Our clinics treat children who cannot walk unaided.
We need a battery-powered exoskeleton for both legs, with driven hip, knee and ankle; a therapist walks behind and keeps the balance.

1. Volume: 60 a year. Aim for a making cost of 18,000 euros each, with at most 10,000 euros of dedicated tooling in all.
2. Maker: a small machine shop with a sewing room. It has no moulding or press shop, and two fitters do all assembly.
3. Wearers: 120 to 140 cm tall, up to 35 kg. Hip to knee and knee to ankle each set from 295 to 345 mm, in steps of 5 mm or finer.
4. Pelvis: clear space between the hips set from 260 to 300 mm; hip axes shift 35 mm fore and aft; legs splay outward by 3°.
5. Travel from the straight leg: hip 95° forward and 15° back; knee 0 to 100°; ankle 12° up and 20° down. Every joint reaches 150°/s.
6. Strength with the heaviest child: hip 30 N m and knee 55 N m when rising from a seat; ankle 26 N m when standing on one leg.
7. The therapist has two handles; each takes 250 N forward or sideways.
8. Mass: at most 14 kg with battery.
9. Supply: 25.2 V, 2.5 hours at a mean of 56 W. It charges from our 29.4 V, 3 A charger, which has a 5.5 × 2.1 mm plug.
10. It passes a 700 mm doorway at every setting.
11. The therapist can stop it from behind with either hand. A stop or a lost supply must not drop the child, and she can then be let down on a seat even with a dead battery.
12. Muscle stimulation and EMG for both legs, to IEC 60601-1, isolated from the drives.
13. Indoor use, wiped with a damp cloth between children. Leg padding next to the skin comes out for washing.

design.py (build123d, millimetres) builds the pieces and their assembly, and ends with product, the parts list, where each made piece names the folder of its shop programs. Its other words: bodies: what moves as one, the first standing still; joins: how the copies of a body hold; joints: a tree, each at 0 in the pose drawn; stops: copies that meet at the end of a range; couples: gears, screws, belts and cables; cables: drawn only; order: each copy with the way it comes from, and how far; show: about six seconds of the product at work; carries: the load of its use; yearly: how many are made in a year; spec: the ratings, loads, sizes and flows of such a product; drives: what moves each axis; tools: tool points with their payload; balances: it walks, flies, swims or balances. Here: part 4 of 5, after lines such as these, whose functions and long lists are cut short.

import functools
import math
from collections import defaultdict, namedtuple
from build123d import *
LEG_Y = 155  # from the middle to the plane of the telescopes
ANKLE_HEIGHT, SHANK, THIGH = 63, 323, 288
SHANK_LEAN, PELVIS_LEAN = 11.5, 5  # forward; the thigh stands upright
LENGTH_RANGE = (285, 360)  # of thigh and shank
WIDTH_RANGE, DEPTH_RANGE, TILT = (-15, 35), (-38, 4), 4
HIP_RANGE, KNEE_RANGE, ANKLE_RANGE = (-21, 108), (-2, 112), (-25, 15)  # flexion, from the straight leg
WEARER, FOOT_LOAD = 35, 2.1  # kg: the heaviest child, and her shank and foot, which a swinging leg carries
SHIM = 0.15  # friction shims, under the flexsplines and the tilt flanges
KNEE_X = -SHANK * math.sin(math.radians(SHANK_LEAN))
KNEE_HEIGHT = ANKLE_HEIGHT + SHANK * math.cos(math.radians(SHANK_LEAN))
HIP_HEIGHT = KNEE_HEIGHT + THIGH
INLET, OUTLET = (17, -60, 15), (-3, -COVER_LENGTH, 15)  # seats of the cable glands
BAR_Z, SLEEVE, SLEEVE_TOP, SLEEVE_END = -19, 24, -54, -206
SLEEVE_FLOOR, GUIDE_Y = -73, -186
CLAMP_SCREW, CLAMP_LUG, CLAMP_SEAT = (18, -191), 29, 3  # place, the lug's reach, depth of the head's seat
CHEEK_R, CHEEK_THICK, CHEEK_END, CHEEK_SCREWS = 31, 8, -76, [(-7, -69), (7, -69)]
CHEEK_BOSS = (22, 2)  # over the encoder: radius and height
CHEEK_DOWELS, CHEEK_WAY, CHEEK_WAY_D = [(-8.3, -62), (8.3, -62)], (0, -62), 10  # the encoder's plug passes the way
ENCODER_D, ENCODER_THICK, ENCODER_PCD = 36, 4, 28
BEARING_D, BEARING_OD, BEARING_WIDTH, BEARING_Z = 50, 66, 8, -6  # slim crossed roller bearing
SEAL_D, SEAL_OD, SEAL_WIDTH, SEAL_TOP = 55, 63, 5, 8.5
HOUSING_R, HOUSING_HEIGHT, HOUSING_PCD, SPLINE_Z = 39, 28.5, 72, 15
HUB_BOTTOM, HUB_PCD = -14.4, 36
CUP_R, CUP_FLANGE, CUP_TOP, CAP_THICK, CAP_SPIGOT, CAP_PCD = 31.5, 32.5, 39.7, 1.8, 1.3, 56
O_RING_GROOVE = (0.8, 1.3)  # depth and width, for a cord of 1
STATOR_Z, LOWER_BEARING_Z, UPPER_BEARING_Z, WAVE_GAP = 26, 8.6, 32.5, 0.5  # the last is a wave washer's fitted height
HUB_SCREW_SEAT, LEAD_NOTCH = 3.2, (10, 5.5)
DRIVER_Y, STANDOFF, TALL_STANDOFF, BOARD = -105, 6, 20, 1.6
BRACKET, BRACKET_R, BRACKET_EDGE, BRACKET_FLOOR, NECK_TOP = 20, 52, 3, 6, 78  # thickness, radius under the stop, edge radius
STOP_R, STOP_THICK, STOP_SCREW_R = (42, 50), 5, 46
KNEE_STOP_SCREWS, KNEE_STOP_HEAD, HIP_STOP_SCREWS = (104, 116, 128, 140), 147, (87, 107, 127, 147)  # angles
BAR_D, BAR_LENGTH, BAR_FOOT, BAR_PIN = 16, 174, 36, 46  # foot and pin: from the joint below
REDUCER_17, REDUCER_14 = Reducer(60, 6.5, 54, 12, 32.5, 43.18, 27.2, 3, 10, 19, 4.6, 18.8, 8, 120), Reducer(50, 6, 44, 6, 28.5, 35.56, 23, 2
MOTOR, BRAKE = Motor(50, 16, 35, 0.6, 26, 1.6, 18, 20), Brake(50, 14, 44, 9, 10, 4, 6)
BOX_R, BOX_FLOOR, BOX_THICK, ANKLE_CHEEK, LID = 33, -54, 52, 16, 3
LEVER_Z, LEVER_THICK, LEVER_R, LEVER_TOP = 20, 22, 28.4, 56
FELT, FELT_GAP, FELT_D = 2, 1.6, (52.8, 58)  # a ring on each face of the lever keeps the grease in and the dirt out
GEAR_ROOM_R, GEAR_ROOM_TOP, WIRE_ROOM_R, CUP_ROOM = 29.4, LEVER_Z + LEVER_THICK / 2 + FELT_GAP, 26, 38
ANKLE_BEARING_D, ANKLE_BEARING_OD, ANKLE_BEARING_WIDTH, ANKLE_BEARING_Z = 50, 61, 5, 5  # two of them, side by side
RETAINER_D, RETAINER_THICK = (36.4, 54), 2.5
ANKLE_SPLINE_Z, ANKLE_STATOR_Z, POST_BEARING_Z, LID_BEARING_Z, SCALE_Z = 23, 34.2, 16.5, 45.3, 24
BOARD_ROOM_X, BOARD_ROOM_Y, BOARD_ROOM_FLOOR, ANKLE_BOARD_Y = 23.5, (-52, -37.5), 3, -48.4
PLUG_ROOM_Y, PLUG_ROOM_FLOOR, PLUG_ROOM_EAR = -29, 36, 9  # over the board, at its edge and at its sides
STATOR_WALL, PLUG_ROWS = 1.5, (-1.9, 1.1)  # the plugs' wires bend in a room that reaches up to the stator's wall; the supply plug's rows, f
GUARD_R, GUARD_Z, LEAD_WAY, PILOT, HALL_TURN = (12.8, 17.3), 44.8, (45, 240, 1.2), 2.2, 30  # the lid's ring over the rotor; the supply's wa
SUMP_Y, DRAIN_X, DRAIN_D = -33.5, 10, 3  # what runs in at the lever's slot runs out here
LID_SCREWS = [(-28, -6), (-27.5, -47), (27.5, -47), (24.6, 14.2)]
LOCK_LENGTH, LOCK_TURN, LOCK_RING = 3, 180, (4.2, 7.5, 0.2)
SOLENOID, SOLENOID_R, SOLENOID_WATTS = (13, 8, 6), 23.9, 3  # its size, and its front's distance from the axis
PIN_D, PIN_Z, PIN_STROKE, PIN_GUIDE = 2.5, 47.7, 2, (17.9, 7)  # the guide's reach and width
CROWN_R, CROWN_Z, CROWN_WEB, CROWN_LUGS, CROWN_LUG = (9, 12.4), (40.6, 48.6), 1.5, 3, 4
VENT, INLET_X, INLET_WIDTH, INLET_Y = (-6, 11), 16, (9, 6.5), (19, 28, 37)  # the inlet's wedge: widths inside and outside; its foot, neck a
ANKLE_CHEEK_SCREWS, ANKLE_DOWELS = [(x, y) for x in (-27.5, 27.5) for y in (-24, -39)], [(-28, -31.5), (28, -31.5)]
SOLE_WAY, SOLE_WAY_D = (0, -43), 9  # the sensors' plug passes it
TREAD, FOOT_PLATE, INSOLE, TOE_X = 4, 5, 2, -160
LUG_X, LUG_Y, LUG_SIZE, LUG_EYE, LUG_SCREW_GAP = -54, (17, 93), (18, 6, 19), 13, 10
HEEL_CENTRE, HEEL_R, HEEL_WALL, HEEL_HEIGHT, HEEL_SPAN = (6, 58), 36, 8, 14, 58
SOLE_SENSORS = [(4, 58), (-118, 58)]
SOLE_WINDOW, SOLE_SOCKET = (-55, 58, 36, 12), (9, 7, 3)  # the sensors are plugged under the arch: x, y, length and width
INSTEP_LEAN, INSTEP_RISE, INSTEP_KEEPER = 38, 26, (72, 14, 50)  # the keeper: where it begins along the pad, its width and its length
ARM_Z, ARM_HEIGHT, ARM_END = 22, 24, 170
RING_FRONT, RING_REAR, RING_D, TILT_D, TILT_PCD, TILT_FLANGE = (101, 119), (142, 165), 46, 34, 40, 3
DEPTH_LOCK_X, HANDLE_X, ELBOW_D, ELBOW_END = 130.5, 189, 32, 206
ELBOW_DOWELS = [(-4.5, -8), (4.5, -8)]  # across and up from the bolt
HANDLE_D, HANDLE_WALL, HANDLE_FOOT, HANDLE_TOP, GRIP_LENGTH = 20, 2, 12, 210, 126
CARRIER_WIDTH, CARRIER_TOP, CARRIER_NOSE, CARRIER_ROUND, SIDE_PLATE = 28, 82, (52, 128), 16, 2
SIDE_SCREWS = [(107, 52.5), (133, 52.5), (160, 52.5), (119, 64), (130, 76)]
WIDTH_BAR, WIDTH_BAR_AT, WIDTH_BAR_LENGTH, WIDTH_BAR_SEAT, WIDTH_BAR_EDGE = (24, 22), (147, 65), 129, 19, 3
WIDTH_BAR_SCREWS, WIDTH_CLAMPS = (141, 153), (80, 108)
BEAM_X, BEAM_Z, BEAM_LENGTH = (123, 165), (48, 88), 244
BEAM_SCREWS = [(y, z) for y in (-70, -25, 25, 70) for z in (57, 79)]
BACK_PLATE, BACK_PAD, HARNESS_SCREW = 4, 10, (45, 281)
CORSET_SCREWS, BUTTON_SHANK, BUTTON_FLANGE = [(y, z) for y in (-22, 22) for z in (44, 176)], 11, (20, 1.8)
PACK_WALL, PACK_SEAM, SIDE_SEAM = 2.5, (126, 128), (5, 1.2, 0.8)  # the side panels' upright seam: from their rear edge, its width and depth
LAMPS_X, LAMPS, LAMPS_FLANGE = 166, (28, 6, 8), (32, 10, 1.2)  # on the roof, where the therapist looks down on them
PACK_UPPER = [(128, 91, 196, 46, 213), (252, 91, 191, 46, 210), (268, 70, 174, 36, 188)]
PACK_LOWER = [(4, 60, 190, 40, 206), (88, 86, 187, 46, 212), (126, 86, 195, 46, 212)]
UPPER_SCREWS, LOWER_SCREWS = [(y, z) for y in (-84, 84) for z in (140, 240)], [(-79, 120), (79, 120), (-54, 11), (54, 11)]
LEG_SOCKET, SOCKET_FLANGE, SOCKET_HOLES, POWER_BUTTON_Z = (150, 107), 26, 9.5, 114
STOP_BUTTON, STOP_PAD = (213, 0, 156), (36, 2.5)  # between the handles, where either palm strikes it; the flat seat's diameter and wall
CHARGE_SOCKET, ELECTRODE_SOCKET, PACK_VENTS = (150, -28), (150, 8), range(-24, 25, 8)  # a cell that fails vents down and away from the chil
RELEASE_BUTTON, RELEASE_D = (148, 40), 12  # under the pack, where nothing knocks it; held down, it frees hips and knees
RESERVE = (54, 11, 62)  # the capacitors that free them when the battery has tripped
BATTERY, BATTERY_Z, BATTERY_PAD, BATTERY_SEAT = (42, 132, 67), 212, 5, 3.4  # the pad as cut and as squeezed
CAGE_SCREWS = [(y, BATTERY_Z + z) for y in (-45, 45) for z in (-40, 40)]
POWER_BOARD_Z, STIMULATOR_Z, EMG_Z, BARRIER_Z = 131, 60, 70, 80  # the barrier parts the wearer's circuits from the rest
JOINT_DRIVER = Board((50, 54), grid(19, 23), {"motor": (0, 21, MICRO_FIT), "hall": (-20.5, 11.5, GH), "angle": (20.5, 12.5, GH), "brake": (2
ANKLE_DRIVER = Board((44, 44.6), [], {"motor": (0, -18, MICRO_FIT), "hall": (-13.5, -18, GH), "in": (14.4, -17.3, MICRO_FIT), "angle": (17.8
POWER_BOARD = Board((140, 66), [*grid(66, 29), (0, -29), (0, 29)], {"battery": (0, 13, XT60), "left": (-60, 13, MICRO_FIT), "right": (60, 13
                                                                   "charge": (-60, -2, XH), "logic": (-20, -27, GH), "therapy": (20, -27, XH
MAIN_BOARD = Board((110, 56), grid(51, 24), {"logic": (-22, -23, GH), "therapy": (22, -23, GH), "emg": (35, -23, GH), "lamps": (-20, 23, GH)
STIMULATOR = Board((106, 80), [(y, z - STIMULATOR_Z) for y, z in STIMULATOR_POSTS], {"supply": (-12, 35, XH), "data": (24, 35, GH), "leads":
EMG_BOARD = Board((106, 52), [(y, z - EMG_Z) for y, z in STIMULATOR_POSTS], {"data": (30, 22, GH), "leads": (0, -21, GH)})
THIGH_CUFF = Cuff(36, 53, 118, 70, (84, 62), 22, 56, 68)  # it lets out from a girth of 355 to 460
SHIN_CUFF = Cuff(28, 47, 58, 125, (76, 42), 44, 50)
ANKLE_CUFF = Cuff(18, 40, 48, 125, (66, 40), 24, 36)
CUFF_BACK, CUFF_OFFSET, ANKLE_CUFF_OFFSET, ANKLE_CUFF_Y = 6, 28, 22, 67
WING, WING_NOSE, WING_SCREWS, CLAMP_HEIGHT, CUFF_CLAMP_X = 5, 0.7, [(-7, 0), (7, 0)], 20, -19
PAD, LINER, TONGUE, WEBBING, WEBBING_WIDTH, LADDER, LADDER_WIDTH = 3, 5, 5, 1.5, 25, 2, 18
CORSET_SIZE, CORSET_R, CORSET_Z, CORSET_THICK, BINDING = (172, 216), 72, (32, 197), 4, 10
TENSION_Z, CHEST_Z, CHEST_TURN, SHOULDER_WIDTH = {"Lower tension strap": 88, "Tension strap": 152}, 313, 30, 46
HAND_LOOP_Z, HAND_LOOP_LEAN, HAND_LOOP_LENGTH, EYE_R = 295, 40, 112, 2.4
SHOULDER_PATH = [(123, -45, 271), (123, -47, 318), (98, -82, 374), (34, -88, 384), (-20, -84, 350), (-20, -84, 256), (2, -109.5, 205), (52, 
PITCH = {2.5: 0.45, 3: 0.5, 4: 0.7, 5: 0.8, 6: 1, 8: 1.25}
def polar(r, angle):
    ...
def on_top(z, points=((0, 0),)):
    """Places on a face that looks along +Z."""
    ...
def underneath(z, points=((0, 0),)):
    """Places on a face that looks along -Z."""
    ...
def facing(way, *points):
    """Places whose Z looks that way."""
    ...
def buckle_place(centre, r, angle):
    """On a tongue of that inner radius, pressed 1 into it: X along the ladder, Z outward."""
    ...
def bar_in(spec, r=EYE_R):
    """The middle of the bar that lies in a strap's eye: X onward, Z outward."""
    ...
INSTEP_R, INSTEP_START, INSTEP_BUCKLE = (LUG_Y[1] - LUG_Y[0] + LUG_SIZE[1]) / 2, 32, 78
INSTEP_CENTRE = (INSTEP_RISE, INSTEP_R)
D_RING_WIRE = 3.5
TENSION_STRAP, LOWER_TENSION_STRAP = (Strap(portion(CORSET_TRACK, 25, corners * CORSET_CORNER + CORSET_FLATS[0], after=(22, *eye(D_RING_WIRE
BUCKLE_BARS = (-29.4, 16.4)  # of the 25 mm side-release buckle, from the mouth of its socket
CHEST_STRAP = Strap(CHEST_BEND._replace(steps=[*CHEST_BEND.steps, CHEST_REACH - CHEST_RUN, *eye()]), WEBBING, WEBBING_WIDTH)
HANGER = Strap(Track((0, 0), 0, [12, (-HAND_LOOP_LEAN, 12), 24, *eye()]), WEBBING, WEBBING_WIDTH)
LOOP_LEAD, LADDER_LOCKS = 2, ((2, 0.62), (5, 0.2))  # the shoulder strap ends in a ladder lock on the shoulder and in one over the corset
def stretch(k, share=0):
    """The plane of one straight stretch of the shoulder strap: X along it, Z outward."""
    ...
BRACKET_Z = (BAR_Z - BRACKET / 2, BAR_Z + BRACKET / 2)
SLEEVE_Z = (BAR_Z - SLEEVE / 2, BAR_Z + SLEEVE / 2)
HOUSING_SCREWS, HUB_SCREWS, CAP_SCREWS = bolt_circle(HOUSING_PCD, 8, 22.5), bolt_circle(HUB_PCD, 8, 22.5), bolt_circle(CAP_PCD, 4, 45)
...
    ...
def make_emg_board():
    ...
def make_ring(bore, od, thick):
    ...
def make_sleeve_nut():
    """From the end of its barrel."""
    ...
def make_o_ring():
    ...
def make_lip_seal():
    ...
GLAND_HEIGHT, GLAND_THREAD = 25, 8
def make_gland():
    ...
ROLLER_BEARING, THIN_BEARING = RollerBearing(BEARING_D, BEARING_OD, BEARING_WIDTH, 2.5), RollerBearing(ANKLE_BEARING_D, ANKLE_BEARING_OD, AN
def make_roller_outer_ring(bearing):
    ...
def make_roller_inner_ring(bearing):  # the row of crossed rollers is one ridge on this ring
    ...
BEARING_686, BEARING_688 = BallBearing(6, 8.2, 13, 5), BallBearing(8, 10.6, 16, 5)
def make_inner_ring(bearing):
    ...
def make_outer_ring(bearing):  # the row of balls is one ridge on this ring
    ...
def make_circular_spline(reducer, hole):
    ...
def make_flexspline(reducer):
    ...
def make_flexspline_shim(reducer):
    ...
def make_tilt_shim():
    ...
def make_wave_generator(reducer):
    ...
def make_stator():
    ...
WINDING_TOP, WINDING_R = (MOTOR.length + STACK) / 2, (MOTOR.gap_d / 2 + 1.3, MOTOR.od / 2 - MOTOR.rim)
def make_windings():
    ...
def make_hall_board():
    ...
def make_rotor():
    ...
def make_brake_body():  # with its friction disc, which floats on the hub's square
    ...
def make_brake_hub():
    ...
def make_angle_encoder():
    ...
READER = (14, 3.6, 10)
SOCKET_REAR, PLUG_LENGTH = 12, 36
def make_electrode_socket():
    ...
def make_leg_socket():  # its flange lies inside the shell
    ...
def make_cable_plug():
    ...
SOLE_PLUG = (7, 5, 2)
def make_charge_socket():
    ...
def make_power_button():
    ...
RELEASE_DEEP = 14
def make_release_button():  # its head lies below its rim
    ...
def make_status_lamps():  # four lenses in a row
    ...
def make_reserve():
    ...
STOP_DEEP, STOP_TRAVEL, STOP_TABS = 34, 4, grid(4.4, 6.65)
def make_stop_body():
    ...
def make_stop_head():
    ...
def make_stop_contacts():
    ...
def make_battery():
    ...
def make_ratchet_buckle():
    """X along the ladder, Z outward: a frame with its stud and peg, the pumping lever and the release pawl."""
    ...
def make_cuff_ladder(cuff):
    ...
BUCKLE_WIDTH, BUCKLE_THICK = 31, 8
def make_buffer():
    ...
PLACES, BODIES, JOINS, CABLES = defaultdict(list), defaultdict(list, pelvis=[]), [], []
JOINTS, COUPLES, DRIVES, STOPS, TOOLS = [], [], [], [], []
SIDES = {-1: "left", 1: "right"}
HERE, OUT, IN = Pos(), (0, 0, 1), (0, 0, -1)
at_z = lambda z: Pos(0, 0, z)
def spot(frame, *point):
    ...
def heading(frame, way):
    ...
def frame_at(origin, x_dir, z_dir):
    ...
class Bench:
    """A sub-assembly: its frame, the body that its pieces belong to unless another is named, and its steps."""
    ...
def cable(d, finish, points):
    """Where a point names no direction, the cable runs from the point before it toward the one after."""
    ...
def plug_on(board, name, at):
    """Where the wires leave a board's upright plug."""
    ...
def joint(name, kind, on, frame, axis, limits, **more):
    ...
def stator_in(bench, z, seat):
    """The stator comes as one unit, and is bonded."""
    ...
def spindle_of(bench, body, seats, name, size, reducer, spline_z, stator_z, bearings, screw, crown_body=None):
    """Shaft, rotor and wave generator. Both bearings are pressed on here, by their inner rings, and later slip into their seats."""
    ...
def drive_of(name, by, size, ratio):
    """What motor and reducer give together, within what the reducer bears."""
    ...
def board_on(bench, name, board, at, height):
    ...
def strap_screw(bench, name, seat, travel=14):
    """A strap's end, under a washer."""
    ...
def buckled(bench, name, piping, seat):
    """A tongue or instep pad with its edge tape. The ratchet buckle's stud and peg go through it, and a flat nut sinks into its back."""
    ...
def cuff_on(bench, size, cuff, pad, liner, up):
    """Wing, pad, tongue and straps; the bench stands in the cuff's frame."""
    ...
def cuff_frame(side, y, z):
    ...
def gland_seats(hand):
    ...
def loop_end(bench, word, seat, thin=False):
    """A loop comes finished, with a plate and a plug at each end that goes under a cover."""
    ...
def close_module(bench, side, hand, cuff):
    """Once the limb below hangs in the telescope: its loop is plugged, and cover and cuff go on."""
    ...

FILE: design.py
def module(name, hand, frame, bodies, bracket):
    """A hip or knee without its cover, from the link outward and then inward. The bodies are those of the bracket, the link and the rotor."""
    (above, own, spinning), turn = bodies, frame.inverse() * bracket.frame
    bench, letter = Bench(name, frame, own), "A" if hand > 0 else "B"
    link = bench.put(f"Link {letter}")

    gear = bench.aside("gear")
    housing = gear.put("Gear housing")
    gear.put("Lip seal", at_z(SEAL_TOP - SEAL_WIDTH), IN, press=housing)
    output = gear.aside("output", turn, above)
    output.put("Output hub")
    output.put("Flexspline shim 17", at_z(HUB_TOP))
    flexspline = output.put("Flexspline 17", at_z(SPLINE_Z))
    output.put("Joint post")
    output.drive("Cap screw M3x16", underneath(HUB_BOTTOM + HUB_SCREW_SEAT, output_screws(REDUCER_17)))
    gear.fit(output, IN)
    gear.bearing("Roller bearing", at_z(BEARING_Z), own, above, IN)
    gear.put("Circular spline 17", at_z(SPLINE_Z))
    gear.drive("Cap screw M3x12", on_top(SPLINE_Z + REDUCER_17.width, spline_screws(REDUCER_17)))
    gear.put("O-ring", at_z(HOUSING_HEIGHT - O_RING_GROOVE[1] / 2))
    bench.fit(gear)

    shaft, rotor, wave = spindle_of(bench, spinning, (above, own), "Rotor shaft", 17, REDUCER_17, SPLINE_Z, STATOR_Z, (LOWER_BEARING_Z, UPPER_BEARING_Z), 5)
    motor = bench.aside("motor")
    stator = stator_in(motor, STATOR_Z, motor.put("Motor cup"))
    bench.fit(motor)
    bench.drive("Cap screw M3x40", on_top(CUP_FLANGE, HOUSING_SCREWS))
    bench.put("Wave washer", at_z(UPPER_BEARING_Z + 5))
    bench.put("Motor cap")
    bench.drive("Countersunk screw M2.5x8", on_top(BRAKE_Z, CAP_SCREWS))
    bench.put("Brake hub", at_z(BRAKE_HUB_Z), body=spinning, glue=shaft)
    bench.put("Brake body", at_z(BRAKE_Z))
    bench.drive("Cap screw M2.5x12", on_top(BRAKE_Z + BRAKE.seat, BRAKE_SCREWS))

    bench.fit(bracket, IN)
    bench.drive("Cap screw M4x12", [turn * place for place in underneath(HUB_BOTTOM - BRACKET_FLOOR, HUB_SCREWS)], body=above)

    face = SLEEVE_Z[0] - CHEEK_THICK
    bench.drive("Dowel pin 3x8", underneath(SLEEVE_Z[0] + 4.5, CHEEK_DOWELS), press=link)
    cheek = bench.aside("cheek")
    cheek.put("Encoder cheek")
    cheek.put("Angle encoder", at_z(SLEEVE_Z[0] - ENCODER_THICK - 1))
    cheek.drive("Countersunk screw M2.5x8", underneath(face - CHEEK_BOSS[1], ENCODER_SCREWS))
    bench.fit(cheek, IN)
    bench.drive("Button screw M4x16", underneath(face, CHEEK_SCREWS))

    driver = Pos(0, DRIVER_Y, STANDOFF)
    board_on(bench, "Joint driver", JOINT_DRIVER, driver, STANDOFF)
    bench.drive("Button screw M3x5", on_top(STANDOFF + BOARD, DRIVER_POSTS))
    inlet, outlet = (hand * INLET[0], *INLET[1:]), (hand * OUTLET[0], *OUTLET[1:])
    loop_end(bench, "inlet", gland_seats(hand)[0])

    plug = lambda name: plug_on(JOINT_DRIVER, name, driver)
    down, into = (0, -1, 0), lambda name: (*plug(name), IN)
    lead, rim = CUP_TOP - LEAD_NOTCH[1] / 2, WINDING_R[1]
    cable(3.2, "red", bench.way((1.8, -rim, lead, down), (1.8, -CUP_R - 4, lead, down), (0, -70, 38, down), into("motor")))
    cable(2, "grey", bench.way((-2.5, -rim + 0.5, lead + 1.5, down), (-2.5, -CUP_R - 4, lead + 1.5, down), (-12, -66, 36), (-19, -88, 27), into("hall")))
    cable(1.6, "orange", bench.way((0, -BRAKE.od / 2, BRAKE_Z + 8, down), (5, -55, 46), (15, -92, 32), into("brake")))
    floor = SLEEVE_Z[0] - 3.5
    cable(1.6, "blue", bench.way((0, -ENCODER_D / 2, floor, down), (0, CHEEK_WAY[1] + 6, floor, down), (*CHEEK_WAY, floor + 6, OUT), (*CHEEK_WAY, 1, OUT), (0, -72, 10), (9, -77, 20), (17, -85, 25), into("angle")))
    # Inside the cover the loops are stripped to their cores: two of 1 mm2, the CAN pair, and one each for BRAKES and FREE.
    cable(4, "black", bench.way((*inlet, (-hand, 0, 0)), (hand * 8, *inlet[1:], (-hand, 0, 0)), (-hand * 8, -71, 22), (-hand * 9, -88, 34), (6, -103, 39), into("in")))
    cable(4, "black", bench.way((*plug("out"), OUT), (-15, -104, 38, (0.2, 1, 0)), (-9, -92, 28, IN), (outlet[0] - 1, -106, 17.5, down), (outlet[0], -139, outlet[2], down), (*outlet, down)))
    COUPLES.append({"follows": f"{name} rotor", "drive": name, "ratio": REDUCER_17.ratio, "between": [wave, flexspline], "unit": True})
    drive_of(name, [stator, rotor], 17, REDUCER_17.ratio)
    return bench, link, inlet, outlet


def bar_in_socket(bench, socket, z, thick):
    """A telescope bar, bonded and pinned."""
    bar = bench.put("Telescope bar", Pos(0, BAR_FOOT, z), (0, 1, 0), glue=socket)
    bench.put("Dowel pin 4x20", Pos(0, BAR_PIN, z - 10), travel=thick + 8, press=socket)  # m6 in H7, and wetted by the same adhesive
    return bar


def telescope(name, upper, link, lower, bar, hand, length):
    """The lower part's bar goes up into the link's sleeve: a set screw guides and stops it, and the clamp holds it."""
    upper.fit(lower, (0, -1, 0), 160)
    guide = upper.drive("Set screw M4x6", underneath(SLEEVE_Z[0] - 0.1, [(0, GUIDE_Y)]))[0]
    upper.drive("Cap screw M6x20", on_top(SLEEVE_Z[1] - CLAMP_SEAT, [(hand * CLAMP_SCREW[0], CLAMP_SCREW[1])]))
    limits = [end - length for end in LENGTH_RANGE]
    return dict(name=name, kind="slide", on=upper.body, frame=upper.frame * Pos(0, SLEEVE_END, BAR_Z), axis=heading(upper.frame, (0, -1, 0)), limits=limits, holds_by=[link, bar], lifted=True), \
        [{"joint": name, "at": end, "between": [guide, bar]} for end in limits]


def ankle(side, frame):
    """The box with the foot under it, and the lever with its bar and cuff."""
    word, turn = SIDES[side], Rot(0, 0, -side * SHANK_LEAN)
    above, own, spinning = f"{word} lower shank", f"{word} foot", f"{word} ankle rotor"
    flip = lambda points: [(-side * x, y) for x, y in points]
    bench = Bench(f"{word} ankle", frame, own)
    cheek = bench.put("Ankle cheek")
    bench.drive("Small grommet", underneath(0, [SOLE_WAY]), snap=cheek)
    bench.put("Flexspline shim 14", at_z(ANKLE_FLEX_Z - SHIM))
    bench.put("Flexspline 14", at_z(ANKLE_SPLINE_Z))
    bench.put("Bearing post")
    bench.drive("Countersunk screw M3x12", underneath(0, output_screws(REDUCER_14)))

    arm = bench.aside("lever", turn, above)
    lever = arm.put("Ankle lever")
    arm.put("Felt ring", at_z(ANKLE_BEARING_TOP + FELT_GAP - FELT), IN, glue=lever)
    for z in (ANKLE_BEARING_Z + ANKLE_BEARING_WIDTH, ANKLE_BEARING_Z):
        arm.bearing("Thin bearing", at_z(z), own, above, IN)
    arm.put("Bearing retainer", at_z(ANKLE_BEARING_Z - RETAINER_THICK), IN)
    arm.put("Spline shim", at_z(ANKLE_SPLINE_Z - SHIM))
    spline = arm.put("Circular spline 14", at_z(ANKLE_SPLINE_Z))
    arm.drive("Countersunk screw M3x25", underneath(ANKLE_BEARING_Z - RETAINER_THICK, spline_screws(REDUCER_14)))
    arm.put("Arc scale", Rot(0, 0, side * sum(ANKLE_RANGE) / 2) * at_z(SCALE_Z), (0, -1, 0), glue=lever)
    bar = bar_in_socket(arm, lever, LEVER_Z, LEVER_THICK)
    bench.fit(arm)

    lock_at = flip([LOCK_SCREW])[0]
    pin_line = Rot(0, 0, math.degrees(math.atan2(*lock_at[::-1])))
    clocked = bench.moved(pin_line * Rot(0, 0, 180 / CROWN_LUGS))
    _, rotor, wave = spindle_of(clocked, spinning, (own, own), "Ankle shaft", 14, REDUCER_14, ANKLE_SPLINE_Z, ANKLE_STATOR_Z, (POST_BEARING_Z, LID_BEARING_Z), 4, f"{word} ankle clutch")

    box = bench.aside("box")
    housing = box.put(f"Ankle housing {word}")
    stator = stator_in(box.moved(Rot(0, 0, side * HALL_TURN)), ANKLE_STATOR_Z, housing)  # its Hall board is turned away from the brake's pin
    box.drive("Dowel pin 3x8", underneath(ANKLE_CHEEK + 5.5, ANKLE_DOWELS), press=housing)
    box.put("Felt ring", at_z(GEAR_ROOM_TOP - FELT), IN, glue=housing)
    box.put("Scale reader", Pos(0, SUMP_Y, SCALE_Z), IN, glue=housing)
    bench.fit(box)
    bench.drive("Countersunk screw M4x25", underneath(0, ANKLE_CHEEK_SCREWS))
    drawer, board = bench.aside("tray"), frame_at((0, ANKLE_BOARD_Y, BOARD_Z - 0.2), (1, 0, 0), (0, 1, 0))
    drawer.put("Board tray")
    drawer.put("Ankle driver", board)
    bench.fit(drawer)
    inlet = (-side * INLET_X, 0, (WIRE_FLOOR + LID_Z) / 2)
    bench.put("Cable sleeve", Pos(*inlet) * Rot(0, 90 + 90 * side, 0))  # it is moulded on the cable, and the lid holds it in its slot
    bench.put("Small wave washer", at_z(LID_BEARING_Z + 5))
    top = bench.aside("lid")
    lid = top.put(f"Ankle lid {word}")
    top.put("Vent patch", on_top(BOX_THICK - 0.6, flip([VENT]))[0], glue=lid)
    top.put("Lock ring", on_top(BOX_THICK - LOCK_RING[2], [lock_at])[0], glue=lid)
    outward, slide = heading(frame * pin_line, (1, 0, 0)), PIN_GUIDE[0] - GUARD_R[0] + 0.05
    _, pin = parts = [top.lay("Solenoid body", pin_line * Pos(SOLENOID_R, 0, PIN_Z), glue=lid), top.lay("Solenoid pin", pin_line * Pos(GUARD_R[0], 0, PIN_Z) * Rot(0, 90, 0), f"{word} ankle brake")]
    top.steps.append({"put": parts, "path": [[slide * value for value in outward], [30 * value for value in heading(frame, IN)]]})
    joint(f"{word} ankle brake", "slide", own, frame * pin_line * Pos(SOLENOID_R, 0, PIN_Z), [-value for value in outward], (0, PIN_STROKE), moves=f"{word} ankle brake")
    # The lock stands open. With the power off the pin lies in the crown, wherever the rotor has stopped, and half a turn clamps it there, in the lid, so that no bearing takes the thrust.
    # Before each walk the driver tries the rotor with a low current, with the pin in and with it out.
    lock = top.drive("Lock screw", on_top(PIN_Z + PIN_D / 2 - 0.025 + LOCK_TURN / 360 * PITCH[4] + LOCK_LENGTH, [lock_at]), body=f"{word} ankle lock")[0]
    joint(f"{word} ankle lock", "screw", own, frame * Pos(*lock_at, BOX_THICK), heading(frame, IN), (-360 * 4, LOCK_TURN), moves=f"{word} ankle lock", pitch=PITCH[4], comes_out=True)
    STOPS.append({"joint": f"{word} ankle lock", "at": LOCK_TURN, "between": [lock, pin]})
    bench.fit(top)
    bench.drive("Countersunk screw M3x8", on_top(BOX_THICK, flip(LID_SCREWS)))

    foot = bench.aside("foot", frame.inverse() * Pos(0, side * LEG_Y, 0))
    inward = lambda points: [(x, -side * y) for x, y in points]
    plate = foot.put(f"Foot plate {word}")
    foot.step([foot.lay("Strap lug", Pos(LUG_X, -side * y, FOOT_TOP)) for y in LUG_Y])
    cup = foot.aside("heel", Pos(*inward([HEEL_CENTRE])[0], FOOT_TOP))
    heel = cup.put("Heel stop")
    cup.drive("Insert M3", underneath(0, [(x - HEEL_CENTRE[0], y - HEEL_CENTRE[1]) for x, y in HEEL_SCREWS]), press=heel)
    foot.fit(cup)
    foot.drive("Countersunk screw M3x10", underneath(TREAD, inward(LUG_SCREWS + HEEL_SCREWS)))
    foot.drive("Sole sensor", on_top(FOOT_TOP, inward(SOLE_SENSORS)), glue=plate)
    socket = (SOLE_WINDOW[0], SOLE_WINDOW[1] - (SOLE_WINDOW[3] - SOLE_SOCKET[1]) / 2)
    foot.drive("Sole socket", on_top(TREAD, inward([socket])), glue=plate)
    bench.fit(foot, (0, -1, 0))
    foot = bench.moved(frame.inverse() * foot.frame)
    foot.drive("Countersunk screw M4x12", underneath(TREAD, inward(BOX_SCREWS)))
    foot.drive("Sole plug", on_top(TREAD + SOLE_SOCKET[2] - SOLE_PLUG[2], inward([socket])), 20)  # on the ankle's own lead, so that a foot is changed with the box shut
    foot.put(f"Insole {word}", travel=20, glue=plate)  # by a tape that peels off
    tread = foot.put(f"Tread {word}", way=IN, glue=plate)
    foot.put(f"Toe cap {word}", glue=tread)

    up = Vector(*polar(1, 90 + INSTEP_LEAN)[:1], 0, polar(1, 90 + INSTEP_LEAN)[1])
    instep = foot.moved(frame_at((LUG_X, -side * (LUG_Y[0] - LUG_SIZE[1] / 2), FOOT_TOP + LUG_EYE), up, up.cross(Vector(0, -side, 0))))
    arch, seat = instep.aside("instep"), buckle_place(INSTEP_CENTRE, INSTEP_R, INSTEP_BUCKLE)
    pad = buckled(arch, "Instep pad", "Instep piping", seat)
    arch.put("Instep keeper", way=(1, 1, 0), sew=pad)
    instep.fit(arch, (1, 0, 0), 60)
    strap_screw(instep, "Button screw M5x10", *facing((0, 1, 0), (0, 2 * INSTEP_R + TONGUE - 1.5, 0)), 20)
    instep.thread("Instep ladder")
    strap_screw(instep, "Button screw M5x8", *facing((0, -1, 0), (0, -LADDER, 0)))

    saddle = bench.moved(turn * cuff_frame(side, ANKLE_CUFF_Y, LEVER_Z - ANKLE_CUFF_OFFSET), above)
    saddle.put("Cuff clamp", way=(0, 0, side), travel=170, clamp=bar)
    saddle.drive("Button screw M5x20", facing((0, -1, 0), (CUFF_CLAMP_X, CUFF_CLAMP_FACE, 0)))
    cuff_on(saddle, "Ankle", ANKLE_CUFF, f"Ankle pad {word}", "Ankle liner", (0, 0, side))

    # Each lead has a loop in the wire room, so that the tray comes out far enough to be plugged; the flat ones are given by their thickness.
    down, into = (0, -1, 0), lambda name: (*plug_on(ANKLE_DRIVER, name, board), (0, -1, 0))
    floor, way, rim = WIRE_FLOOR + 1, LID_Z - 0.3, WINDING_R[1]
    cable(1.6, "red", bench.way((-rim - 0.4, -3, floor, (-1, -4, 0)), (-22.2, -11.5, floor), (-17, -19.5, floor), (-9.5, -23.4, floor + 0.3), (-2.4, -25, floor + 0.9), into("motor")))
    cable(1, "grey", bench.way((2, -22.8, 46.9, (-1, -1, 0)), (-3, -26.5, 47.2), (-10, -28.5, 47), (-13.5, -34, 45), into("hall")))
    # The supply's cores lie side by side in the lid's way, outside its guard, and go round the front, away from the brake's pin.
    (x, _, z), (plug_x, plug_y, plug_z, _) = inlet, into("in")
    for d, r, bend, row in ((1.5, 19.2, 5.8, PLUG_ROWS[1]), (1, 22, 4.2, PLUG_ROWS[0])):
        centre, end = Vector(INLET_X - bend, math.sqrt((r + bend) ** 2 - (INLET_X - bend) ** 2)), plug_z + row
        turns = [(centre + Vector(polar(bend, -angle)), z + rise) for angle, rise in ((0, 0.8), (38, 1.4), (76, 2.2), (114, 2.8))]
        round_guard = [(*polar(r, 90 - side * angle), way) for angle in range(0, 166 if side < 0 else 106, 15)]
        descent = [(3, -r, way), (9.5, -r / 2 - 11.4, (3 * way + end) / 4), (13.4, -25.6, (way + 5 * end) / 6)] if side < 0 else [(r / 2 + 6.4, -14, way), (r / 4 + 10, -21, (4 * way + end) / 5)]
        cable(d, "black", bench.way((x, INLET_Y[1], z, down), *[(-side * point.X, point.Y, height) for point, height in turns], *round_guard, *descent, (plug_x, plug_y, end, down)))
    tail = spot(pin_line, SOLENOID_R + SOLENOID[0] - 3, side * SOLENOID[1] / 2, PIN_Z - 1)
    across_room = [(16, -31, 48.2), (4, -34, 47.9), (-8, -34, 47.9)] if side < 0 else []
    cable(1, "orange", bench.way(tail, *across_room, (-19, -32.5, 44), (-21, -32.5, 36), (-20.5, -32, 28), (-18.5, -34, 22.5), into("brake")))
    cable(1.2, "blue", bench.way((0, SUMP_Y + 2, SCALE_Z + READER[2] / 2, OUT), (0, SUMP_Y + 2, PLUG_ROOM_FLOOR, OUT), (4, -34, 39.5), (12, -35, 39), (18, -33.5, 36), into("angle")))
    film, (x, y), mated = FOOT_TOP + 0.15, *inward([socket]), TREAD + SOLE_SOCKET[2]
    for sensor in inward(SOLE_SENSORS):
        toward = math.copysign(1, x - sensor[0])
        cable(0.3, "brown", foot.way((*sensor, film), (x - toward * (SOLE_WINDOW[2] / 2 - 2), y, film, (toward, 0, 0)), (x - toward * SOLE_SOCKET[0] / 2, y, mated - 1, (toward, 0, 0))))
    cable(0.3, "brown", foot.way((x, y, mated, (1, 0, 0.5)), (x + 12, y, film), (-24, -side * 46, film), (0, -side * 30, film, (0, side, 0)), (0, -side * 22, film + 3, OUT))
          + bench.way((*SOLE_WAY, -1, OUT), (*SOLE_WAY, BOARD_ROOM_FLOOR + 1, OUT), (-8, -39, 12), (-12, -38.8, 24), (-12.5, -37.8, 36), (-14.5, -33, 39.5), (-17, -31.5, 35), (-17.8, -34.5, 30.8), into("sole")))
    ratio = -REDUCER_14.ratio - 1
    COUPLES.append({"follows": spinning, "drive": f"{word} ankle", "ratio": ratio, "between": [wave, spline], "unit": True})
    drive_of(f"{word} ankle", [stator, rotor], 14, ratio)
    TOOLS.append({"on": plate, "at": spot(foot.frame, LUG_X, -side * HEEL_CENTRE[1], FOOT_TOP), "payload_kg": FOOT_LOAD})
    return bench, bar, inlet


PELVIS = Pos(KNEE_X, 0, HIP_HEIGHT) * Rot(0, -PELVIS_LEAN, 0)
BACK_FRAME = frame_at((BEAM_X[0], 0, 0), (0, 1, 0), (1, 0, 0))
REAR, FRONT = (1, 0, 0), (-1, 0, 0)

def leg(robot, side):
    word = SIDES[side]
    named = lambda *names: [f"{word} {name}" for name in names]
    outward = lambda x, z, depth: frame_at((x, side * (LEG_Y - depth), z), (-side, 0, 0), (0, side, 0))
    lean = lambda angle: Rot(0, 0, -side * angle)
    hip_frame, knee_frame = outward(KNEE_X, HIP_HEIGHT, BAR_Z), outward(KNEE_X, KNEE_HEIGHT, BAR_Z)
    letter = lambda hand: "A" if hand > 0 else "B"

    holder = robot.aside(f"{word} carrier", Pos(0, side * LEG_Y, 0), f"{word} carrier")
    holder.put(f"Carrier {word}")
    slider = holder.put("Width bar", Pos(WIDTH_BAR_AT[0], -side * CARRIER_SEAT, WIDTH_BAR_AT[1]) * Rot(0, 0, 90 - 90 * side), (0, -side, 0))
    holder.drive("Cap screw M5x16", across(side * (CARRIER_WIDTH / 2 - 5), [(x, WIDTH_BAR_AT[1]) for x in WIDTH_BAR_SCREWS]))
    holder.put("Side plate", Pos(0, (side > 0) * (CARRIER_WIDTH + SIDE_PLATE), 0), (0, side, 0))
    holder.drive("Button screw M3x6", across(side * (CARRIER_WIDTH / 2 + SIDE_PLATE), SIDE_SCREWS))
    pivot = holder.moved(frame_at((RING_FRONT[0], 0, ARM_Z), (0, side, 0), REAR), f"{word} tilt sleeve")
    shim = pivot.put("Tilt shim", at_z(-SHIM), IN, body=holder.body)
    pivot.put("Collar", at_z(DEPTH_LOCK_X - RING_FRONT[0]), (0, -side, 0))
    sleeve = pivot.put("Tilt sleeve", way=IN, travel=90)
    tilt_screw = pivot.drive("Cap screw M3x10", underneath(-TILT_FLANGE, TILT_SCREWS), body=holder.body)[0]
    robot.fit(holder, (0, side, 0), 140)
    underside = WIDTH_BAR_AT[1] - WIDTH_BAR[1] / 2 + 0.03
    robot.drive("Washer M6", underneath(underside, [(WIDTH_BAR_AT[0], side * y) for y in WIDTH_CLAMPS]))
    clamps = robot.drive("Cap screw M6x35", underneath(underside - 1.6, [(WIDTH_BAR_AT[0], side * y) for y in WIDTH_CLAMPS]))

    arm = Bench(f"{word} arm", hip_frame * lean(PELVIS_LEAN), f"{word} pelvic arm")
    bracket = arm.put(f"Pelvic arm {letter(side)}")
    arm.put("Magnet", at_z(BRACKET_Z[0]), IN, glue=bracket)
    arm.put("Hip stop", at_z(BRACKET_Z[1]) if side > 0 else at_z(BRACKET_Z[1] + STOP_THICK) * Rot(0, 180, 0))
    on_stop = lambda hand, angles: on_top(BRACKET_Z[1] + STOP_THICK, [polar(STOP_SCREW_R, 90 + hand * (a - 90)) for a in angles])
    arm.drive("Button screw M4x12", on_stop(side, HIP_STOP_SCREWS))
    end_screw = arm.drive("Cap screw M3x6", underneath(BRACKET_Z[0], [(-side * ARM_STOP_X, ARM_Z)]))[0]
    thigh, thigh_link, hip_inlet, hip_outlet = module(f"{word} hip", side, hip_frame, named("pelvic arm", "thigh", "hip rotor"), arm)

    fork = Bench(f"{word} knee bracket", knee_frame, f"{word} lower thigh")
    socket = fork.put(f"Knee bracket {letter(-side)}")
    fork.put("Magnet", at_z(BRACKET_Z[0]), IN, glue=socket)
    thigh_bar = bar_in_socket(fork, socket, BAR_Z, BRACKET)
    fork.put(f"Knee stop {letter(-side)}")
    fork.drive("Button screw M4x12", on_stop(-side, KNEE_STOP_SCREWS))
    shank, shank_link, knee_inlet, knee_outlet = module(f"{word} knee", -side, knee_frame * lean(SHANK_LEAN), named("lower thigh", "shank", "knee rotor"), fork)

    box, shank_bar, ankle_inlet = ankle(side, outward(0, ANKLE_HEIGHT, LEVER_Z))
    shank_slide = telescope(f"{word} shank length", shank, shank_link, box, shank_bar, -side, SHANK)
    close_module(shank, side, -side, SHIN_CUFF)
    thigh_slide = telescope(f"{word} thigh length", thigh, thigh_link, shank, thigh_bar, side, THIGH)
    close_module(thigh, side, side, THIGH_CUFF)
    robot.fit(thigh, FRONT, 300)
    lock = robot.drive("Set screw M6x10", across(side * (LEG_Y + BRACKET / 2 + 10), [(DEPTH_LOCK_X, ARM_Z)]), body=pivot.body)[0]
    handle = robot.moved(Pos(0, side * LEG_Y, ARM_Z), arm.body)
    handle.drive("Dowel pin 4x10", on_back(ARM_END - 6, 1, ELBOW_DOWELS), press=bracket)
    elbow = handle.put("Handle elbow", frame_at((ARM_END, 0, 0), OUT, REAR), REAR)
    tube = handle.put("Handle tube", Pos(HANDLE_X, 0, HANDLE_FOOT - ARM_Z), glue=elbow)
    handle.drive("Button screw M8x50", facing(REAR, (ELBOW_END, 0, 0)))
    handle.put("Grip", Pos(HANDLE_X, 0, HANDLE_TOP + 3 - GRIP_LENGTH - ARM_Z), travel=140, glue=tube)

    across_leg, width, tilt, depth = (0, 1, 0), *named("width", "tilt", "depth")
    joint(width, "slide", "pelvis", holder.frame * Pos(WIDTH_BAR_AT[0], 0, WIDTH_BAR_AT[1]), (0, side, 0), WIDTH_RANGE, moves=holder.body, holds_by=[slider, "Pelvic beam-1"], lifted=True)
    joint(tilt, "hinge", holder.body, pivot.frame, heading(PELVIS, (side, 0, 0)), (-TILT, TILT), moves=pivot.body, holds_by=[sleeve, shim], lifted=True, after={width: WIDTH_RANGE[1]})  # on a narrow pelvis the feet meet first
    joint(depth, "slide", pivot.body, pivot.frame, heading(PELVIS, FRONT), DEPTH_RANGE, moves=arm.body, holds_by=[lock, bracket], lifted=True)
    joint(thigh.name, "hinge", arm.body, thigh.frame, across_leg, [end - PELVIS_LEAN for end in HIP_RANGE], moves=thigh.body)
    joint(**thigh_slide[0], moves=fork.body)
    joint(shank.name, "hinge", fork.body, shank.frame, (0, -1, 0), [end - SHANK_LEAN for end in KNEE_RANGE], moves=shank.body)
    joint(**shank_slide[0], moves=f"{word} lower shank")
    joint(box.name, "hinge", f"{word} lower shank", box.frame * at_z(LEVER_Z), across_leg, [end - SHANK_LEAN for end in ANKLE_RANGE], moves=box.body)
    for bench, axis in ((thigh, across_leg), (shank, (0, -1, 0)), (box, across_leg)):
        joint(f"{bench.name} rotor", "hinge", bench.body, bench.frame * at_z(STATOR_Z), axis, None, moves=f"{bench.name} rotor")
    ends = [(width, WIDTH_RANGE[0], clamps[1], slider), (width, WIDTH_RANGE[1], clamps[0], slider), (tilt, -TILT, tilt_screw, sleeve), (tilt, TILT, tilt_screw, sleeve),
            (depth, DEPTH_RANGE[0], end_screw, sleeve), (depth, DEPTH_RANGE[1], elbow, sleeve)]
    STOPS.extend([{"joint": name, "at": at, "between": pair} for name, at, *pair in ends] + thigh_slide[1] + shank_slide[1])

    # The three loops give slack for flexion and for the telescopes.
    free = lambda body, *points: [(body, [x, side * y, z], None) for x, y, z in points]
    mouth = lambda bench, seat, way, sense, reach=GLAND_HEIGHT: bench.way(*[(*(Vector(seat) + Vector(way) * s), tuple(Vector(way) * sense)) for s in (0, reach)][::sense])
    wall = (LEG_SOCKET[0], side * (PACK_LOWER[2][1] + PLUG_LENGTH - 12), LEG_SOCKET[1])
    cable(10, "black", mouth(robot, wall, (0, side, 0), 1, 12) + free("pelvis", (48, 166, 762), (-50, 182, 732)) + free(thigh.body, (-118, 184, 700), (-152, 186, 652), (-141, 188, 616))
          + mouth(thigh, hip_inlet, (side, 0, 0), -1))
    cable(10, "black", mouth(thigh, hip_outlet, (0, -1, 0), 1) + free(thigh.body, (-42, 193, 452)) + free(fork.body, (23, 200, 403), (76, 204, 356)) + free(shank.body, (56, 198, 318))
          + mouth(shank, knee_inlet, (-side, 0, 0), -1))
    sag = {-1: [(-58, 188, 200), (-84, 180, 174), (-104, 162, 166), (-94, 144, 180), (-66, 140, 182)], 1: [(-52, 189, 211), (-74, 182, 200), (-80, 166, 189), (-70, 150, 186), (-50, 142, 182)]}[side]
    cable(4.5, "black", mouth(shank, knee_outlet, (0, -1, 0), 1, 7) + free(shank.body, *sag[:2]) + free(f"{word} lower shank", *sag[2:], (-28, 141, 168), (18, 143, 152))
          + free(box.body, (26, 162, 122)) + mouth(box, Vector(ankle_inlet) + Vector(0, INLET_Y[1], 0), (0, 1, 0), -1, INLET_Y[2] - INLET_Y[1] + 1))


def backpack(robot):
    robot.put("Pelvic beam")
    back = robot.moved(BACK_FRAME)
    plate = back.put("Back plate", way=IN)
    back.drive("Countersunk screw M4x10", underneath(-BACK_PLATE, BEAM_SCREWS))
    on_beam = BEAM_X[1] - BEAM_X[0] + STANDOFF
    boards = [(POWER_BOARD, Pos(0, POWER_BOARD_Z, STANDOFF)), (MAIN_BOARD, Pos(0, BATTERY_Z, CAGE_REAR + STANDOFF - BEAM_X[0])),
              (STIMULATOR, Pos(0, STIMULATOR_Z, on_beam)), (EMG_BOARD, Pos(0, EMG_Z, on_beam + BOARD + TALL_STANDOFF))]
    screw_down = lambda name, board, at: back.drive(name, [at * place for place in on_top(BOARD, board.holes)])
    board_on(back, "Power board", *boards[0], STANDOFF)
    screw_down("Button screw M3x5", *boards[0])
    board_on(back, "Stimulator board", *boards[2], STANDOFF)
    board_on(back, "EMG board", *boards[3], TALL_STANDOFF)
    screw_down("Button screw M3x6", *boards[3])
    back.put("Battery pad", Pos(0, BATTERY_Z), glue=plate)
    robot.put("Battery", Pos(BEAM_X[0] + BATTERY_SEAT, 0, BATTERY_Z), REAR)

    def case(name, screws):
        bench = robot.aside(name.lower())
        piece = bench.put(name)
        bench.drive("Insert M3", on_back(BEAM_X[0], -1, screws), press=piece)
        return bench, piece

    def screwed_on(bench, screws):
        robot.fit(bench, REAR, 120)
        back.drive("Countersunk screw M3x10", underneath(-BACK_PLATE, screws))

    cage, piece = case("Battery cage", CAGE_SCREWS)
    cage.drive("Insert M3", on_back(CAGE_REAR + STANDOFF, 1, MAIN_POSTS), press=piece)
    screwed_on(cage, CAGE_SCREWS)
    reserve = (BEAM_X[0] + 11 + RESERVE[0] / 2, BATTERY[1] / 2 + 0.4 + PACK_WALL, BATTERY_Z - 8)  # under the upper shell's boss
    robot.put("Reserve", Pos(*reserve), (0, 1, 0), glue=piece)
    back.put("Main board", boards[1][1])
    screw_down("Button screw M3x6", *boards[1])

    # The lower shell's power leads are plugged once it is on, above its rim. The leads of the electrodes, the lamps and the buttons have loops, and are plugged with their shell held back.
    (lower, _), (floor, _, top) = case("Pack lower", LOWER_SCREWS), PACK_LOWER
    sockets = [frame_at((LEG_SOCKET[0], side * top[1], LEG_SOCKET[1]), REAR, (0, side, 0)) for side in SIDES]
    for seat in sockets:
        lower.put("Panel socket", seat, heading(seat, IN), 30)
        lower.drive("Button screw M3x6", [seat * place for place in on_top(0, SOCKET_SCREWS)], 30)
    electrodes, jack, release = underneath(floor[0], [ELECTRODE_SOCKET, CHARGE_SOCKET, RELEASE_BUTTON])
    lower.drive("Release button", [release])
    lower.drive("Release button nut", [release * at_z(-PACK_WALL) * Rot(180, 0, 0)], 30)
    lower.put("Electrode socket", electrodes, OUT, 30)
    lower.drive("Socket nut", [electrodes])
    button, stop = on_back(top[4], 1, [(0, POWER_BUTTON_Z)])[0], frame_at(STOP_BUTTON, (0, 1, 0), REAR)
    for name, seat in (("Charge socket", jack), ("Power button", button)):
        lower.drive(name, [seat])
        lower.drive("Nut M8x1", [seat * at_z(-PACK_WALL) * Rot(180, 0, 0)], 30)
    screwed_on(lower, LOWER_SCREWS)
    upper, shell = case("Pack upper", UPPER_SCREWS)
    upper.put("Pack seal", way=IN, travel=30, glue=shell)
    lamps = Pos(LAMPS_X, 0, PACK_UPPER[2][0])
    upper.drive("Status lamps", [lamps], glue=shell)
    upper.step([upper.lay("Stop button body", stop), upper.lay("Stop button head", stop, "stop button")], REAR)
    upper.drive("Stop button nut", [stop * at_z(-STOP_PAD[1]) * Rot(180, 0, 0)], 30)
    upper.put("Stop button contacts", stop, FRONT, 30)
    joint("stop button", "slide", "pelvis", robot.frame * stop, heading(robot.frame, FRONT), (0, STOP_TRAVEL), moves="stop button")
    screwed_on(upper, UPPER_SCREWS)
    for seat in sockets:
        robot.drive("Leg plug", [seat])

    power, main, stimulator, emg = [functools.partial(plug_on, board, at=BACK_FRAME * at) for board, at in boards]
    tail = lambda seat, depth: (*spot(seat, 0, 0, -depth), heading(seat, IN))

    def lead(d, colour, start, via, end):
        cable(d, colour, robot.way(start if len(start) > 3 else (*start, REAR), *via, (*end, FRONT)))

    lead(4.5, "red", (BEAM_X[0] + 18, 0, BATTERY_Z - BATTERY[2] / 2, IN), [(146, 10, 165), (156, 27, 159), (169, 27, 149), (171, 12, 144)], power("battery"))
    for seat, name, side in zip(sockets, ("left", "right"), SIDES):
        lead(4, "black", tail(seat, SOCKET_REAR), [(156, side * 57, 113), (166, side * 54, 129), (162, side * 58, 142)], power(name))
    for k, tab in enumerate(STOP_TABS):
        spread, pin = Vector(0, 0, 1.6 * (k - 1.5)), Vector(power("stop")) + Vector(0, 2.5 * (k - 1.5), 0)
        lead(1.4, "yellow", tail(stop * Pos(*tab), STOP_DEEP), [tuple(Vector(point) + spread) for point in ((170, -14, 158), (178, -45, 160), (180, -72, 158), (160, -74, 160), (156, -48, 152), (153, -28, 138))], tuple(pin))
    for y in (-1.25, 1.25):  # both cores of each button
        beside = lambda *points: [(point[0], point[1] + y, *point[2:]) for point in points]
        lead(1.4, "blue", *beside(tail(button, 16)), beside((178, 6, 118), (156, 16, 131)), *beside(power("switch")))
        lead(1.6, "orange", *beside(tail(release, RELEASE_DEEP)), beside((154, 46, 34), (174, 59, 42), (178, 64, 70), (176, 68, 100), (172, 69, 119), (154, 64, 126)), *beside(power("release")))
    lead(3, "red", tail(jack, 13), [(156, -42, 34), (174, -59, 42), (178, -64, 70), (176, -68, 100), (172, -69, 121), (154, -64, 129)], power("charge"))
    lead(3, "orange", (reserve[0] + 20, reserve[1] + RESERVE[1] / 2, reserve[2] - RESERVE[2] / 2, IN), [(183, 70, 154), (181, 56, 130), (172, 42, 110), (156, 38, 104)], power("reserve"))
    lead(1.2, "green", tail(lamps, LAMPS[2]), [(170, -1, 252.5), (178, -5, 251), (189, -10, 250.5), (197, -16, 244), (194, -20, 236)], main("lamps"))
    lead(2.5, "grey", power("logic"), [(156, -21, 108), (186, -24, 132), (197, -24, 172), (196, -22, 186)], main("logic"))
    lead(2.5, "red", power("therapy"), [(160, 16, 105), (184, 2, 108), (189, -9, 102)], stimulator("supply"))
    lead(2, "grey", main("therapy"), [(196, 22, 182), (189, 24, 140), (188, 24, 103)], stimulator("data"))
    lead(2, "grey", main("emg"), [(196, 35, 182), (189, 33, 140), (206, 30, 99)], emg("data"))
    lead(2.5, "white", tail(electrodes, SOCKET_REAR), [(146, 16, 32), (136, 38, 34), (150, 50, 26), (166, 36, 14), (186, 18, 14), (193, 4, 27)], stimulator("leads"))
    lead(2, "white", tail(electrodes, SOCKET_REAR), [(144, 2, 32), (134, -14, 36), (146, -14, 40), (162, -8, 22), (172, -8, 13), (196, -8, 18), (204, -3, 40)], emg("leads"))
    back.put("Back pad", way=IN, glue=plate)


def buckle_between(bench, bar):
    """A side-release buckle whose socket hangs on that bar."""
    at = bar * Pos(-BUCKLE_BARS[0], 0, -BUCKLE_THICK / 2)
    return at, *bench.step([bench.lay("Buckle socket", at), bench.lay("Buckle plug", at)])


def harness(robot):
    belt = robot.aside("corset")
    corset = belt.put("Corset", at_z(sum(CORSET_Z) / 2))
    belt.put("Corset flap", at_z(sum(CORSET_Z) / 2), travel=170, sew=corset)  # sewn behind the opening; before it, hook tape shuts the corset
    bindings = [belt.put("Corset binding", at_z(z), way, 120, sew=corset) for z, way in ((CORSET_Z[0] + BINDING / 2, IN), (CORSET_Z[1] - BINDING / 2, OUT))]
    for side in SIDES:
        belt.put("Corset panel", at_z(sum(CORSET_Z) / 2) * Rot(90 - 90 * side, 0, 0), (0, side, 0), sew=corset)
    for (name, z), spec in zip(TENSION_Z.items(), (LOWER_TENSION_STRAP, TENSION_STRAP)):
        for side in SIDES:
            pull = belt.aside(f"strap {z} {SIDES[side]}", at_z(z) * Rot(90 - 90 * side, 0, 0))
            pull.put("D-ring", bar_in(spec, D_RING_WIRE / 2))
            pull.thread(name, sew=corset)  # sewn at the back; the front end is pulled tight and holds by hook tape
            belt.fit(pull, (0, side, 0))
    robot.fit(belt, FRONT, 60)
    robot.drive("Corset button", on_back(BEAM_X[0] - BACK_PLATE, -1, CORSET_SCREWS), 30)
    robot.drive("Button screw M4x10", on_back(BEAM_X[0] - BACK_PLATE - BUTTON_SEAT, -1, CORSET_SCREWS), 30)

    def on_strap(side, k, share):
        """A place on a shoulder strap's webbing: X along it, Z outward."""
        plane = stretch(k, share)
        return frame_at(*[Vector(v.X, -side * v.Y, v.Z) for v in (plane.origin + plane.z_dir * WEBBING, plane.x_dir, plane.z_dir)])

    front = lambda side, z: on_strap(side, 4, (SHOULDER_PATH[4][2] - z) / (SHOULDER_PATH[4][2] - SHOULDER_PATH[5][2]))
    across_chest = lambda side: front(side, CHEST_Z) * Rot(0, 0, 90 * side) * Rot(-90, 0, 0)
    yoke, socket_at = robot.aside("yoke"), across_chest(-1) * bar_in(CHEST_STRAP) * Pos(-BUCKLE_BARS[0], 0, -BUCKLE_THICK / 2)
    lock_at = lambda side, end: on_strap(side, *LADDER_LOCKS[end]) * Rot(0, 0, 180 - 180 * end) * Pos(LOOP_LEAD, 0, -WEBBING)
    locks = {side: [yoke.lay("Ladder lock", lock_at(side, end)) for end in (0, 1)] for side in SIDES}
    sliders, halves = {side: yoke.lay("Strap slider", front(side, CHEST_Z)) for side in SIDES}, [yoke.lay(f"Buckle {half}", socket_at) for half in ("socket", "plug")]
    yoke.step([*locks[-1], *locks[1], *sliders.values(), *halves])
    # Back and side straps are drawn to length through the ladder locks. The chest strap rides on its sliders, and its right half is drawn through the buckle's plug and laid back on hook tape.
    shoulders = {}
    for side, word in SIDES.items():
        shoulders[side] = yoke.thread(f"Shoulder strap {word}", sew=locks[side], clamp=sliders[side])
        yoke.thread(f"Back strap {word}", clamp=locks[side][0])
        yoke.thread(f"Side strap {word}", clamp=locks[side][1], sew=bindings[1])
        yoke.put(f"Shoulder pad {word}", way=(0.5, -side * 0.5, -0.7), travel=30, sew=shoulders[side])
    yoke.thread("Chest strap", across_chest(-1), sew=[sliders[-1], halves[0]])
    yoke.thread("Chest tail", across_chest(1), sew=sliders[1], clamp=halves[1])
    robot.fit(yoke, OUT, 260)
    for side, word in SIDES.items():
        robot.drive("Penny washer M5", on_back(BEAM_X[0] + WEBBING, 1, [(side * HARNESS_SCREW[0], HARNESS_SCREW[1])]), 20)
        robot.drive("Button screw M5x8", on_back(BEAM_X[0] + WEBBING + 1.5, 1, [(side * HARNESS_SCREW[0], HARNESS_SCREW[1])]), 20)
        loop = robot.aside(f"{word} hand loop", front(side, HAND_LOOP_Z) * Rot(-90, 0, 0))
        at, socket, plug = buckle_between(loop, bar_in(HANGER))
        loop.thread("Loop hanger", sew=[shoulders[side], socket])
        loop.thread("Hand loop", at * Pos(BUCKLE_BARS[1], 0, BUCKLE_THICK / 2) * Rot(-90, 0, 0), sew=plug)
        robot.fit(loop, FRONT)


def assemble():
    robot = Bench("pelvis", PELVIS, "pelvis")
    backpack(robot)
    for side in SIDES:
        leg(robot, side)
    harness(robot)
    return robot.steps


ORDER = assemble()

if __name__ == "__main__":
    assembly = Compound(children=[
        *[at * piece for piece in [make_pelvic_beam()] for at in PLACES["Pelvic beam"]],  # Pelvic beam
        *[at * piece for piece in [make_back_plate()] for at in PLACES["Back plate"]],  # Back plate
        *[at * piece for piece in [make_power_board()] for at in PLACES["Power board"]],  # Power board
        *[at * piece for piece in [make_main_board()] for at in PLACES["Main board"]],  # Main board
        *[at * piece for piece in [make_stimulator_board()] for at in PLACES["Stimulator board"]],  # Stimulator board
        *[at * piece for piece in [make_emg_board()] for at in PLACES["EMG board"]],  # EMG board
        *[at * piece for piece in [make_battery_pad()] for at in PLACES["Battery pad"]],  # Battery pad
        *[at * piece for piece in [make_battery()] for at in PLACES["Battery"]],  # Battery
        *[at * piece for piece in [make_battery_cage()] for at in PLACES["Battery cage"]],  # Battery cage
        *[at * piece for piece in [make_pack_lower()] for at in PLACES["Pack lower"]],  # Pack lower
        *[at * piece for piece in [make_leg_socket()] for at in PLACES["Panel socket"]],  # Panel socket
        *[at * piece for piece in [make_electrode_socket()] for at in PLACES["Electrode socket"]],  # Electrode socket
        *[at * piece for piece in [make_charge_socket()] for at in PLACES["Charge socket"]],  # Charge socket
        *[at * piece for piece in [make_power_button()] for at in PLACES["Power button"]],  # Power button
        *[at * piece for piece in [make_release_button()] for at in PLACES["Release button"]],  # Release button
        *[at * piece for piece in [make_status_lamps()] for at in PLACES["Status lamps"]],  # Status lamps
        *[at * piece for piece in [make_reserve()] for at in PLACES["Reserve"]],  # Reserve
        *[at * piece for piece in [make_stop_body()] for at in PLACES["Stop button body"]],  # Stop button body
        *[at * piece for piece in [make_stop_head()] for at in PLACES["Stop button head"]],  # Stop button head
        *[at * piece for piece in [make_stop_contacts()] for at in PLACES["Stop button contacts"]],  # Stop button contacts
        *[at * piece for piece in [make_pack_upper()] for at in PLACES["Pack upper"]],  # Pack upper
        *[at * piece for piece in [make_pack_seal()] for at in PLACES["Pack seal"]],  # Pack seal
        *[at * piece for piece in [make_cable_plug()] for at in PLACES["Leg plug"]],  # Leg plug
        *[at * piece for piece in [make_back_pad()] for at in PLACES["Back pad"]],  # Back pad
        *[at * piece for piece in [make_carrier_left()] for at in PLACES["Carrier left"]],  # Carrier left
        *[at * piece for piece in [make_width_bar()] for at in PLACES["Width bar"]],  # Width bar
        *[at * piece for piece in [make_side_plate()] for at in PLACES["Side plate"]],  # Side plate
        *[at * piece for piece in [make_tilt_shim()] for at in PLACES["Tilt shim"]],  # Tilt shim
        *[at * piece for piece in [make_collar()] for at in PLACES["Collar"]],  # Collar
        *[at * piece for piece in [make_tilt_sleeve()] for at in PLACES["Tilt sleeve"]],  # Tilt sleeve
        *[at * piece for piece in [make_pelvic_arm_b()] for at in PLACES["Pelvic arm B"]],  # Pelvic arm B
        *[at * piece for piece in [make_ring(0, 6, 3)] for at in PLACES["Magnet"]],  # Magnet
        *[at * piece for piece in [make_hip_stop()] for at in PLACES["Hip stop"]],  # Hip stop
        *[at * piece for piece in [make_link_b()] for at in PLACES["Link B"]],  # Link B
        *[at * piece for piece in [make_gear_housing()] for at in PLACES["Gear housing"]],  # Gear housing
        *[at * piece for piece in [make_lip_seal()] for at in PLACES["Lip seal"]],  # Lip seal
        *[at * piece for piece in [make_output_hub()] for at in PLACES["Output hub"]],  # Output hub
        *[at * piece for piece in [make_flexspline_shim(REDUCER_17)] for at in PLACES["Flexspline shim 17"]],  # Flexspline shim 17
        *[at * piece for piece in [make_flexspline(REDUCER_17)] for at in PLACES["Flexspline 17"]],  # Flexspline 17
        *[at * piece for piece in [make_joint_post()] for at in PLACES["Joint post"]],  # Joint post
        *[at * piece for piece in [make_roller_outer_ring(ROLLER_BEARING)] for at in PLACES["Roller bearing outer ring"]],  # Roller bearing outer ring
        *[at * piece for piece in [make_roller_inner_ring(ROLLER_BEARING)] for at in PLACES["Roller bearing inner ring"]],  # Roller bearing inner ring
        *[at * piece for piece in [make_circular_spline(REDUCER_17, 3.5)] for at in PLACES["Circular spline 17"]],  # Circular spline 17
        *[at * piece for piece in [make_o_ring()] for at in PLACES["O-ring"]],  # O-ring
        *[at * piece for piece in [make_motor_cup()] for at in PLACES["Motor cup"]],  # Motor cup
        *[at * piece for piece in [make_outer_ring(BEARING_688)] for at in PLACES["Bearing 688 outer ring"]],  # Bearing 688 outer ring
        *[at * piece for piece in [make_inner_ring(BEARING_688)] for at in PLACES["Bearing 688 inner ring"]],  # Bearing 688 inner ring
        *[at * piece for piece in [make_stator()] for at in PLACES["Stator 50"]],  # Stator 50
        *[at * piece for piece in [make_windings()] for at in PLACES["Windings 50"]],  # Windings 50
        *[at * piece for piece in [make_hall_board()] for at in PLACES["Hall board 50"]],  # Hall board 50
        *[at * piece for piece in [make_rotor_shaft()] for at in PLACES["Rotor shaft"]],  # Rotor shaft
        *[at * piece for piece in [make_rotor()] for at in PLACES["Rotor 50"]],  # Rotor 50
        *[at * piece for piece in [make_motor_cap()] for at in PLACES["Motor cap"]],  # Motor cap
        *[at * piece for piece in [make_brake_hub()] for at in PLACES["Brake hub"]],  # Brake hub
        *[at * piece for piece in [make_brake_body()] for at in PLACES["Brake body"]],  # Brake body
        *[at * piece for piece in [make_gland_plate()] for at in PLACES["Gland plate"]],  # Gland plate
        *[at * piece for piece in [make_wave_generator(REDUCER_17)] for at in PLACES["Wave generator 17"]],  # Wave generator 17
        *[at * piece for piece in [make_encoder_cheek()] for at in PLACES["Encoder cheek"]],  # Encoder cheek
        *[at * piece for piece in [make_angle_encoder()] for at in PLACES["Angle encoder"]],  # Angle encoder
        *[at * piece for piece in [make_joint_driver()] for at in PLACES["Joint driver"]],  # Joint driver
        *[at * piece for piece in [make_cover_b()] for at in PLACES["Cover B"]],  # Cover B
        *[at * piece for piece in [make_gland()] for at in PLACES["Cable gland"]],  # Cable gland
        *[at * piece for piece in [make_buffer_arm()] for at in PLACES["Buffer arm"]],  # Buffer arm
        *[at * piece for piece in [make_buffer()] for at in PLACES["Buffer"]],  # Buffer
        *[at * piece for piece in [make_cuff_block()] for at in PLACES["Cuff block"]],  # Cuff block
        *[at * piece for piece in [make_thigh_wing()] for at in PLACES["Thigh wing"]],  # Thigh wing
        *[at * piece for piece in [make_thigh_pad_left()] for at in PLACES["Thigh pad left"]],  # Thigh pad left
        *[at * piece for piece in [make_thigh_tongue()] for at in PLACES["Thigh tongue"]],  # Thigh tongue
        *[at * piece for piece in [make_thigh_piping()] for at in PLACES["Thigh piping"]],  # Thigh piping
        *[at * piece for piece in [make_thigh_band()] for at in PLACES["Thigh band"]],  # Thigh band
        *[at * piece for piece in [make_thigh_underlap()] for at in PLACES["Thigh underlap"]],  # Thigh underlap
        *[at * piece for piece in [make_thigh_tape()] for at in PLACES["Thigh tape"]],  # Thigh tape
        *[at * piece for piece in [make_ratchet_buckle()] for at in PLACES["Ratchet buckle"]],  # Ratchet buckle
        *[at * piece for piece in [make_sleeve_nut()] for at in PLACES["Sleeve nut M5"]],  # Sleeve nut M5
        *[at * piece for piece in [make_thigh_liner_left()] for at in PLACES["Thigh liner left"]],  # Thigh liner left
        *[at * piece for piece in [make_cuff_ladder(THIGH_CUFF)] for at in PLACES["Thigh ladder"]],  # Thigh ladder
        *[at * piece for piece in [make_knee_bracket_a()] for at in PLACES["Knee bracket A"]],  # Knee bracket A
        *[at * piece for piece in [make_telescope_bar()] for at in PLACES["Telescope bar"]],  # Telescope bar
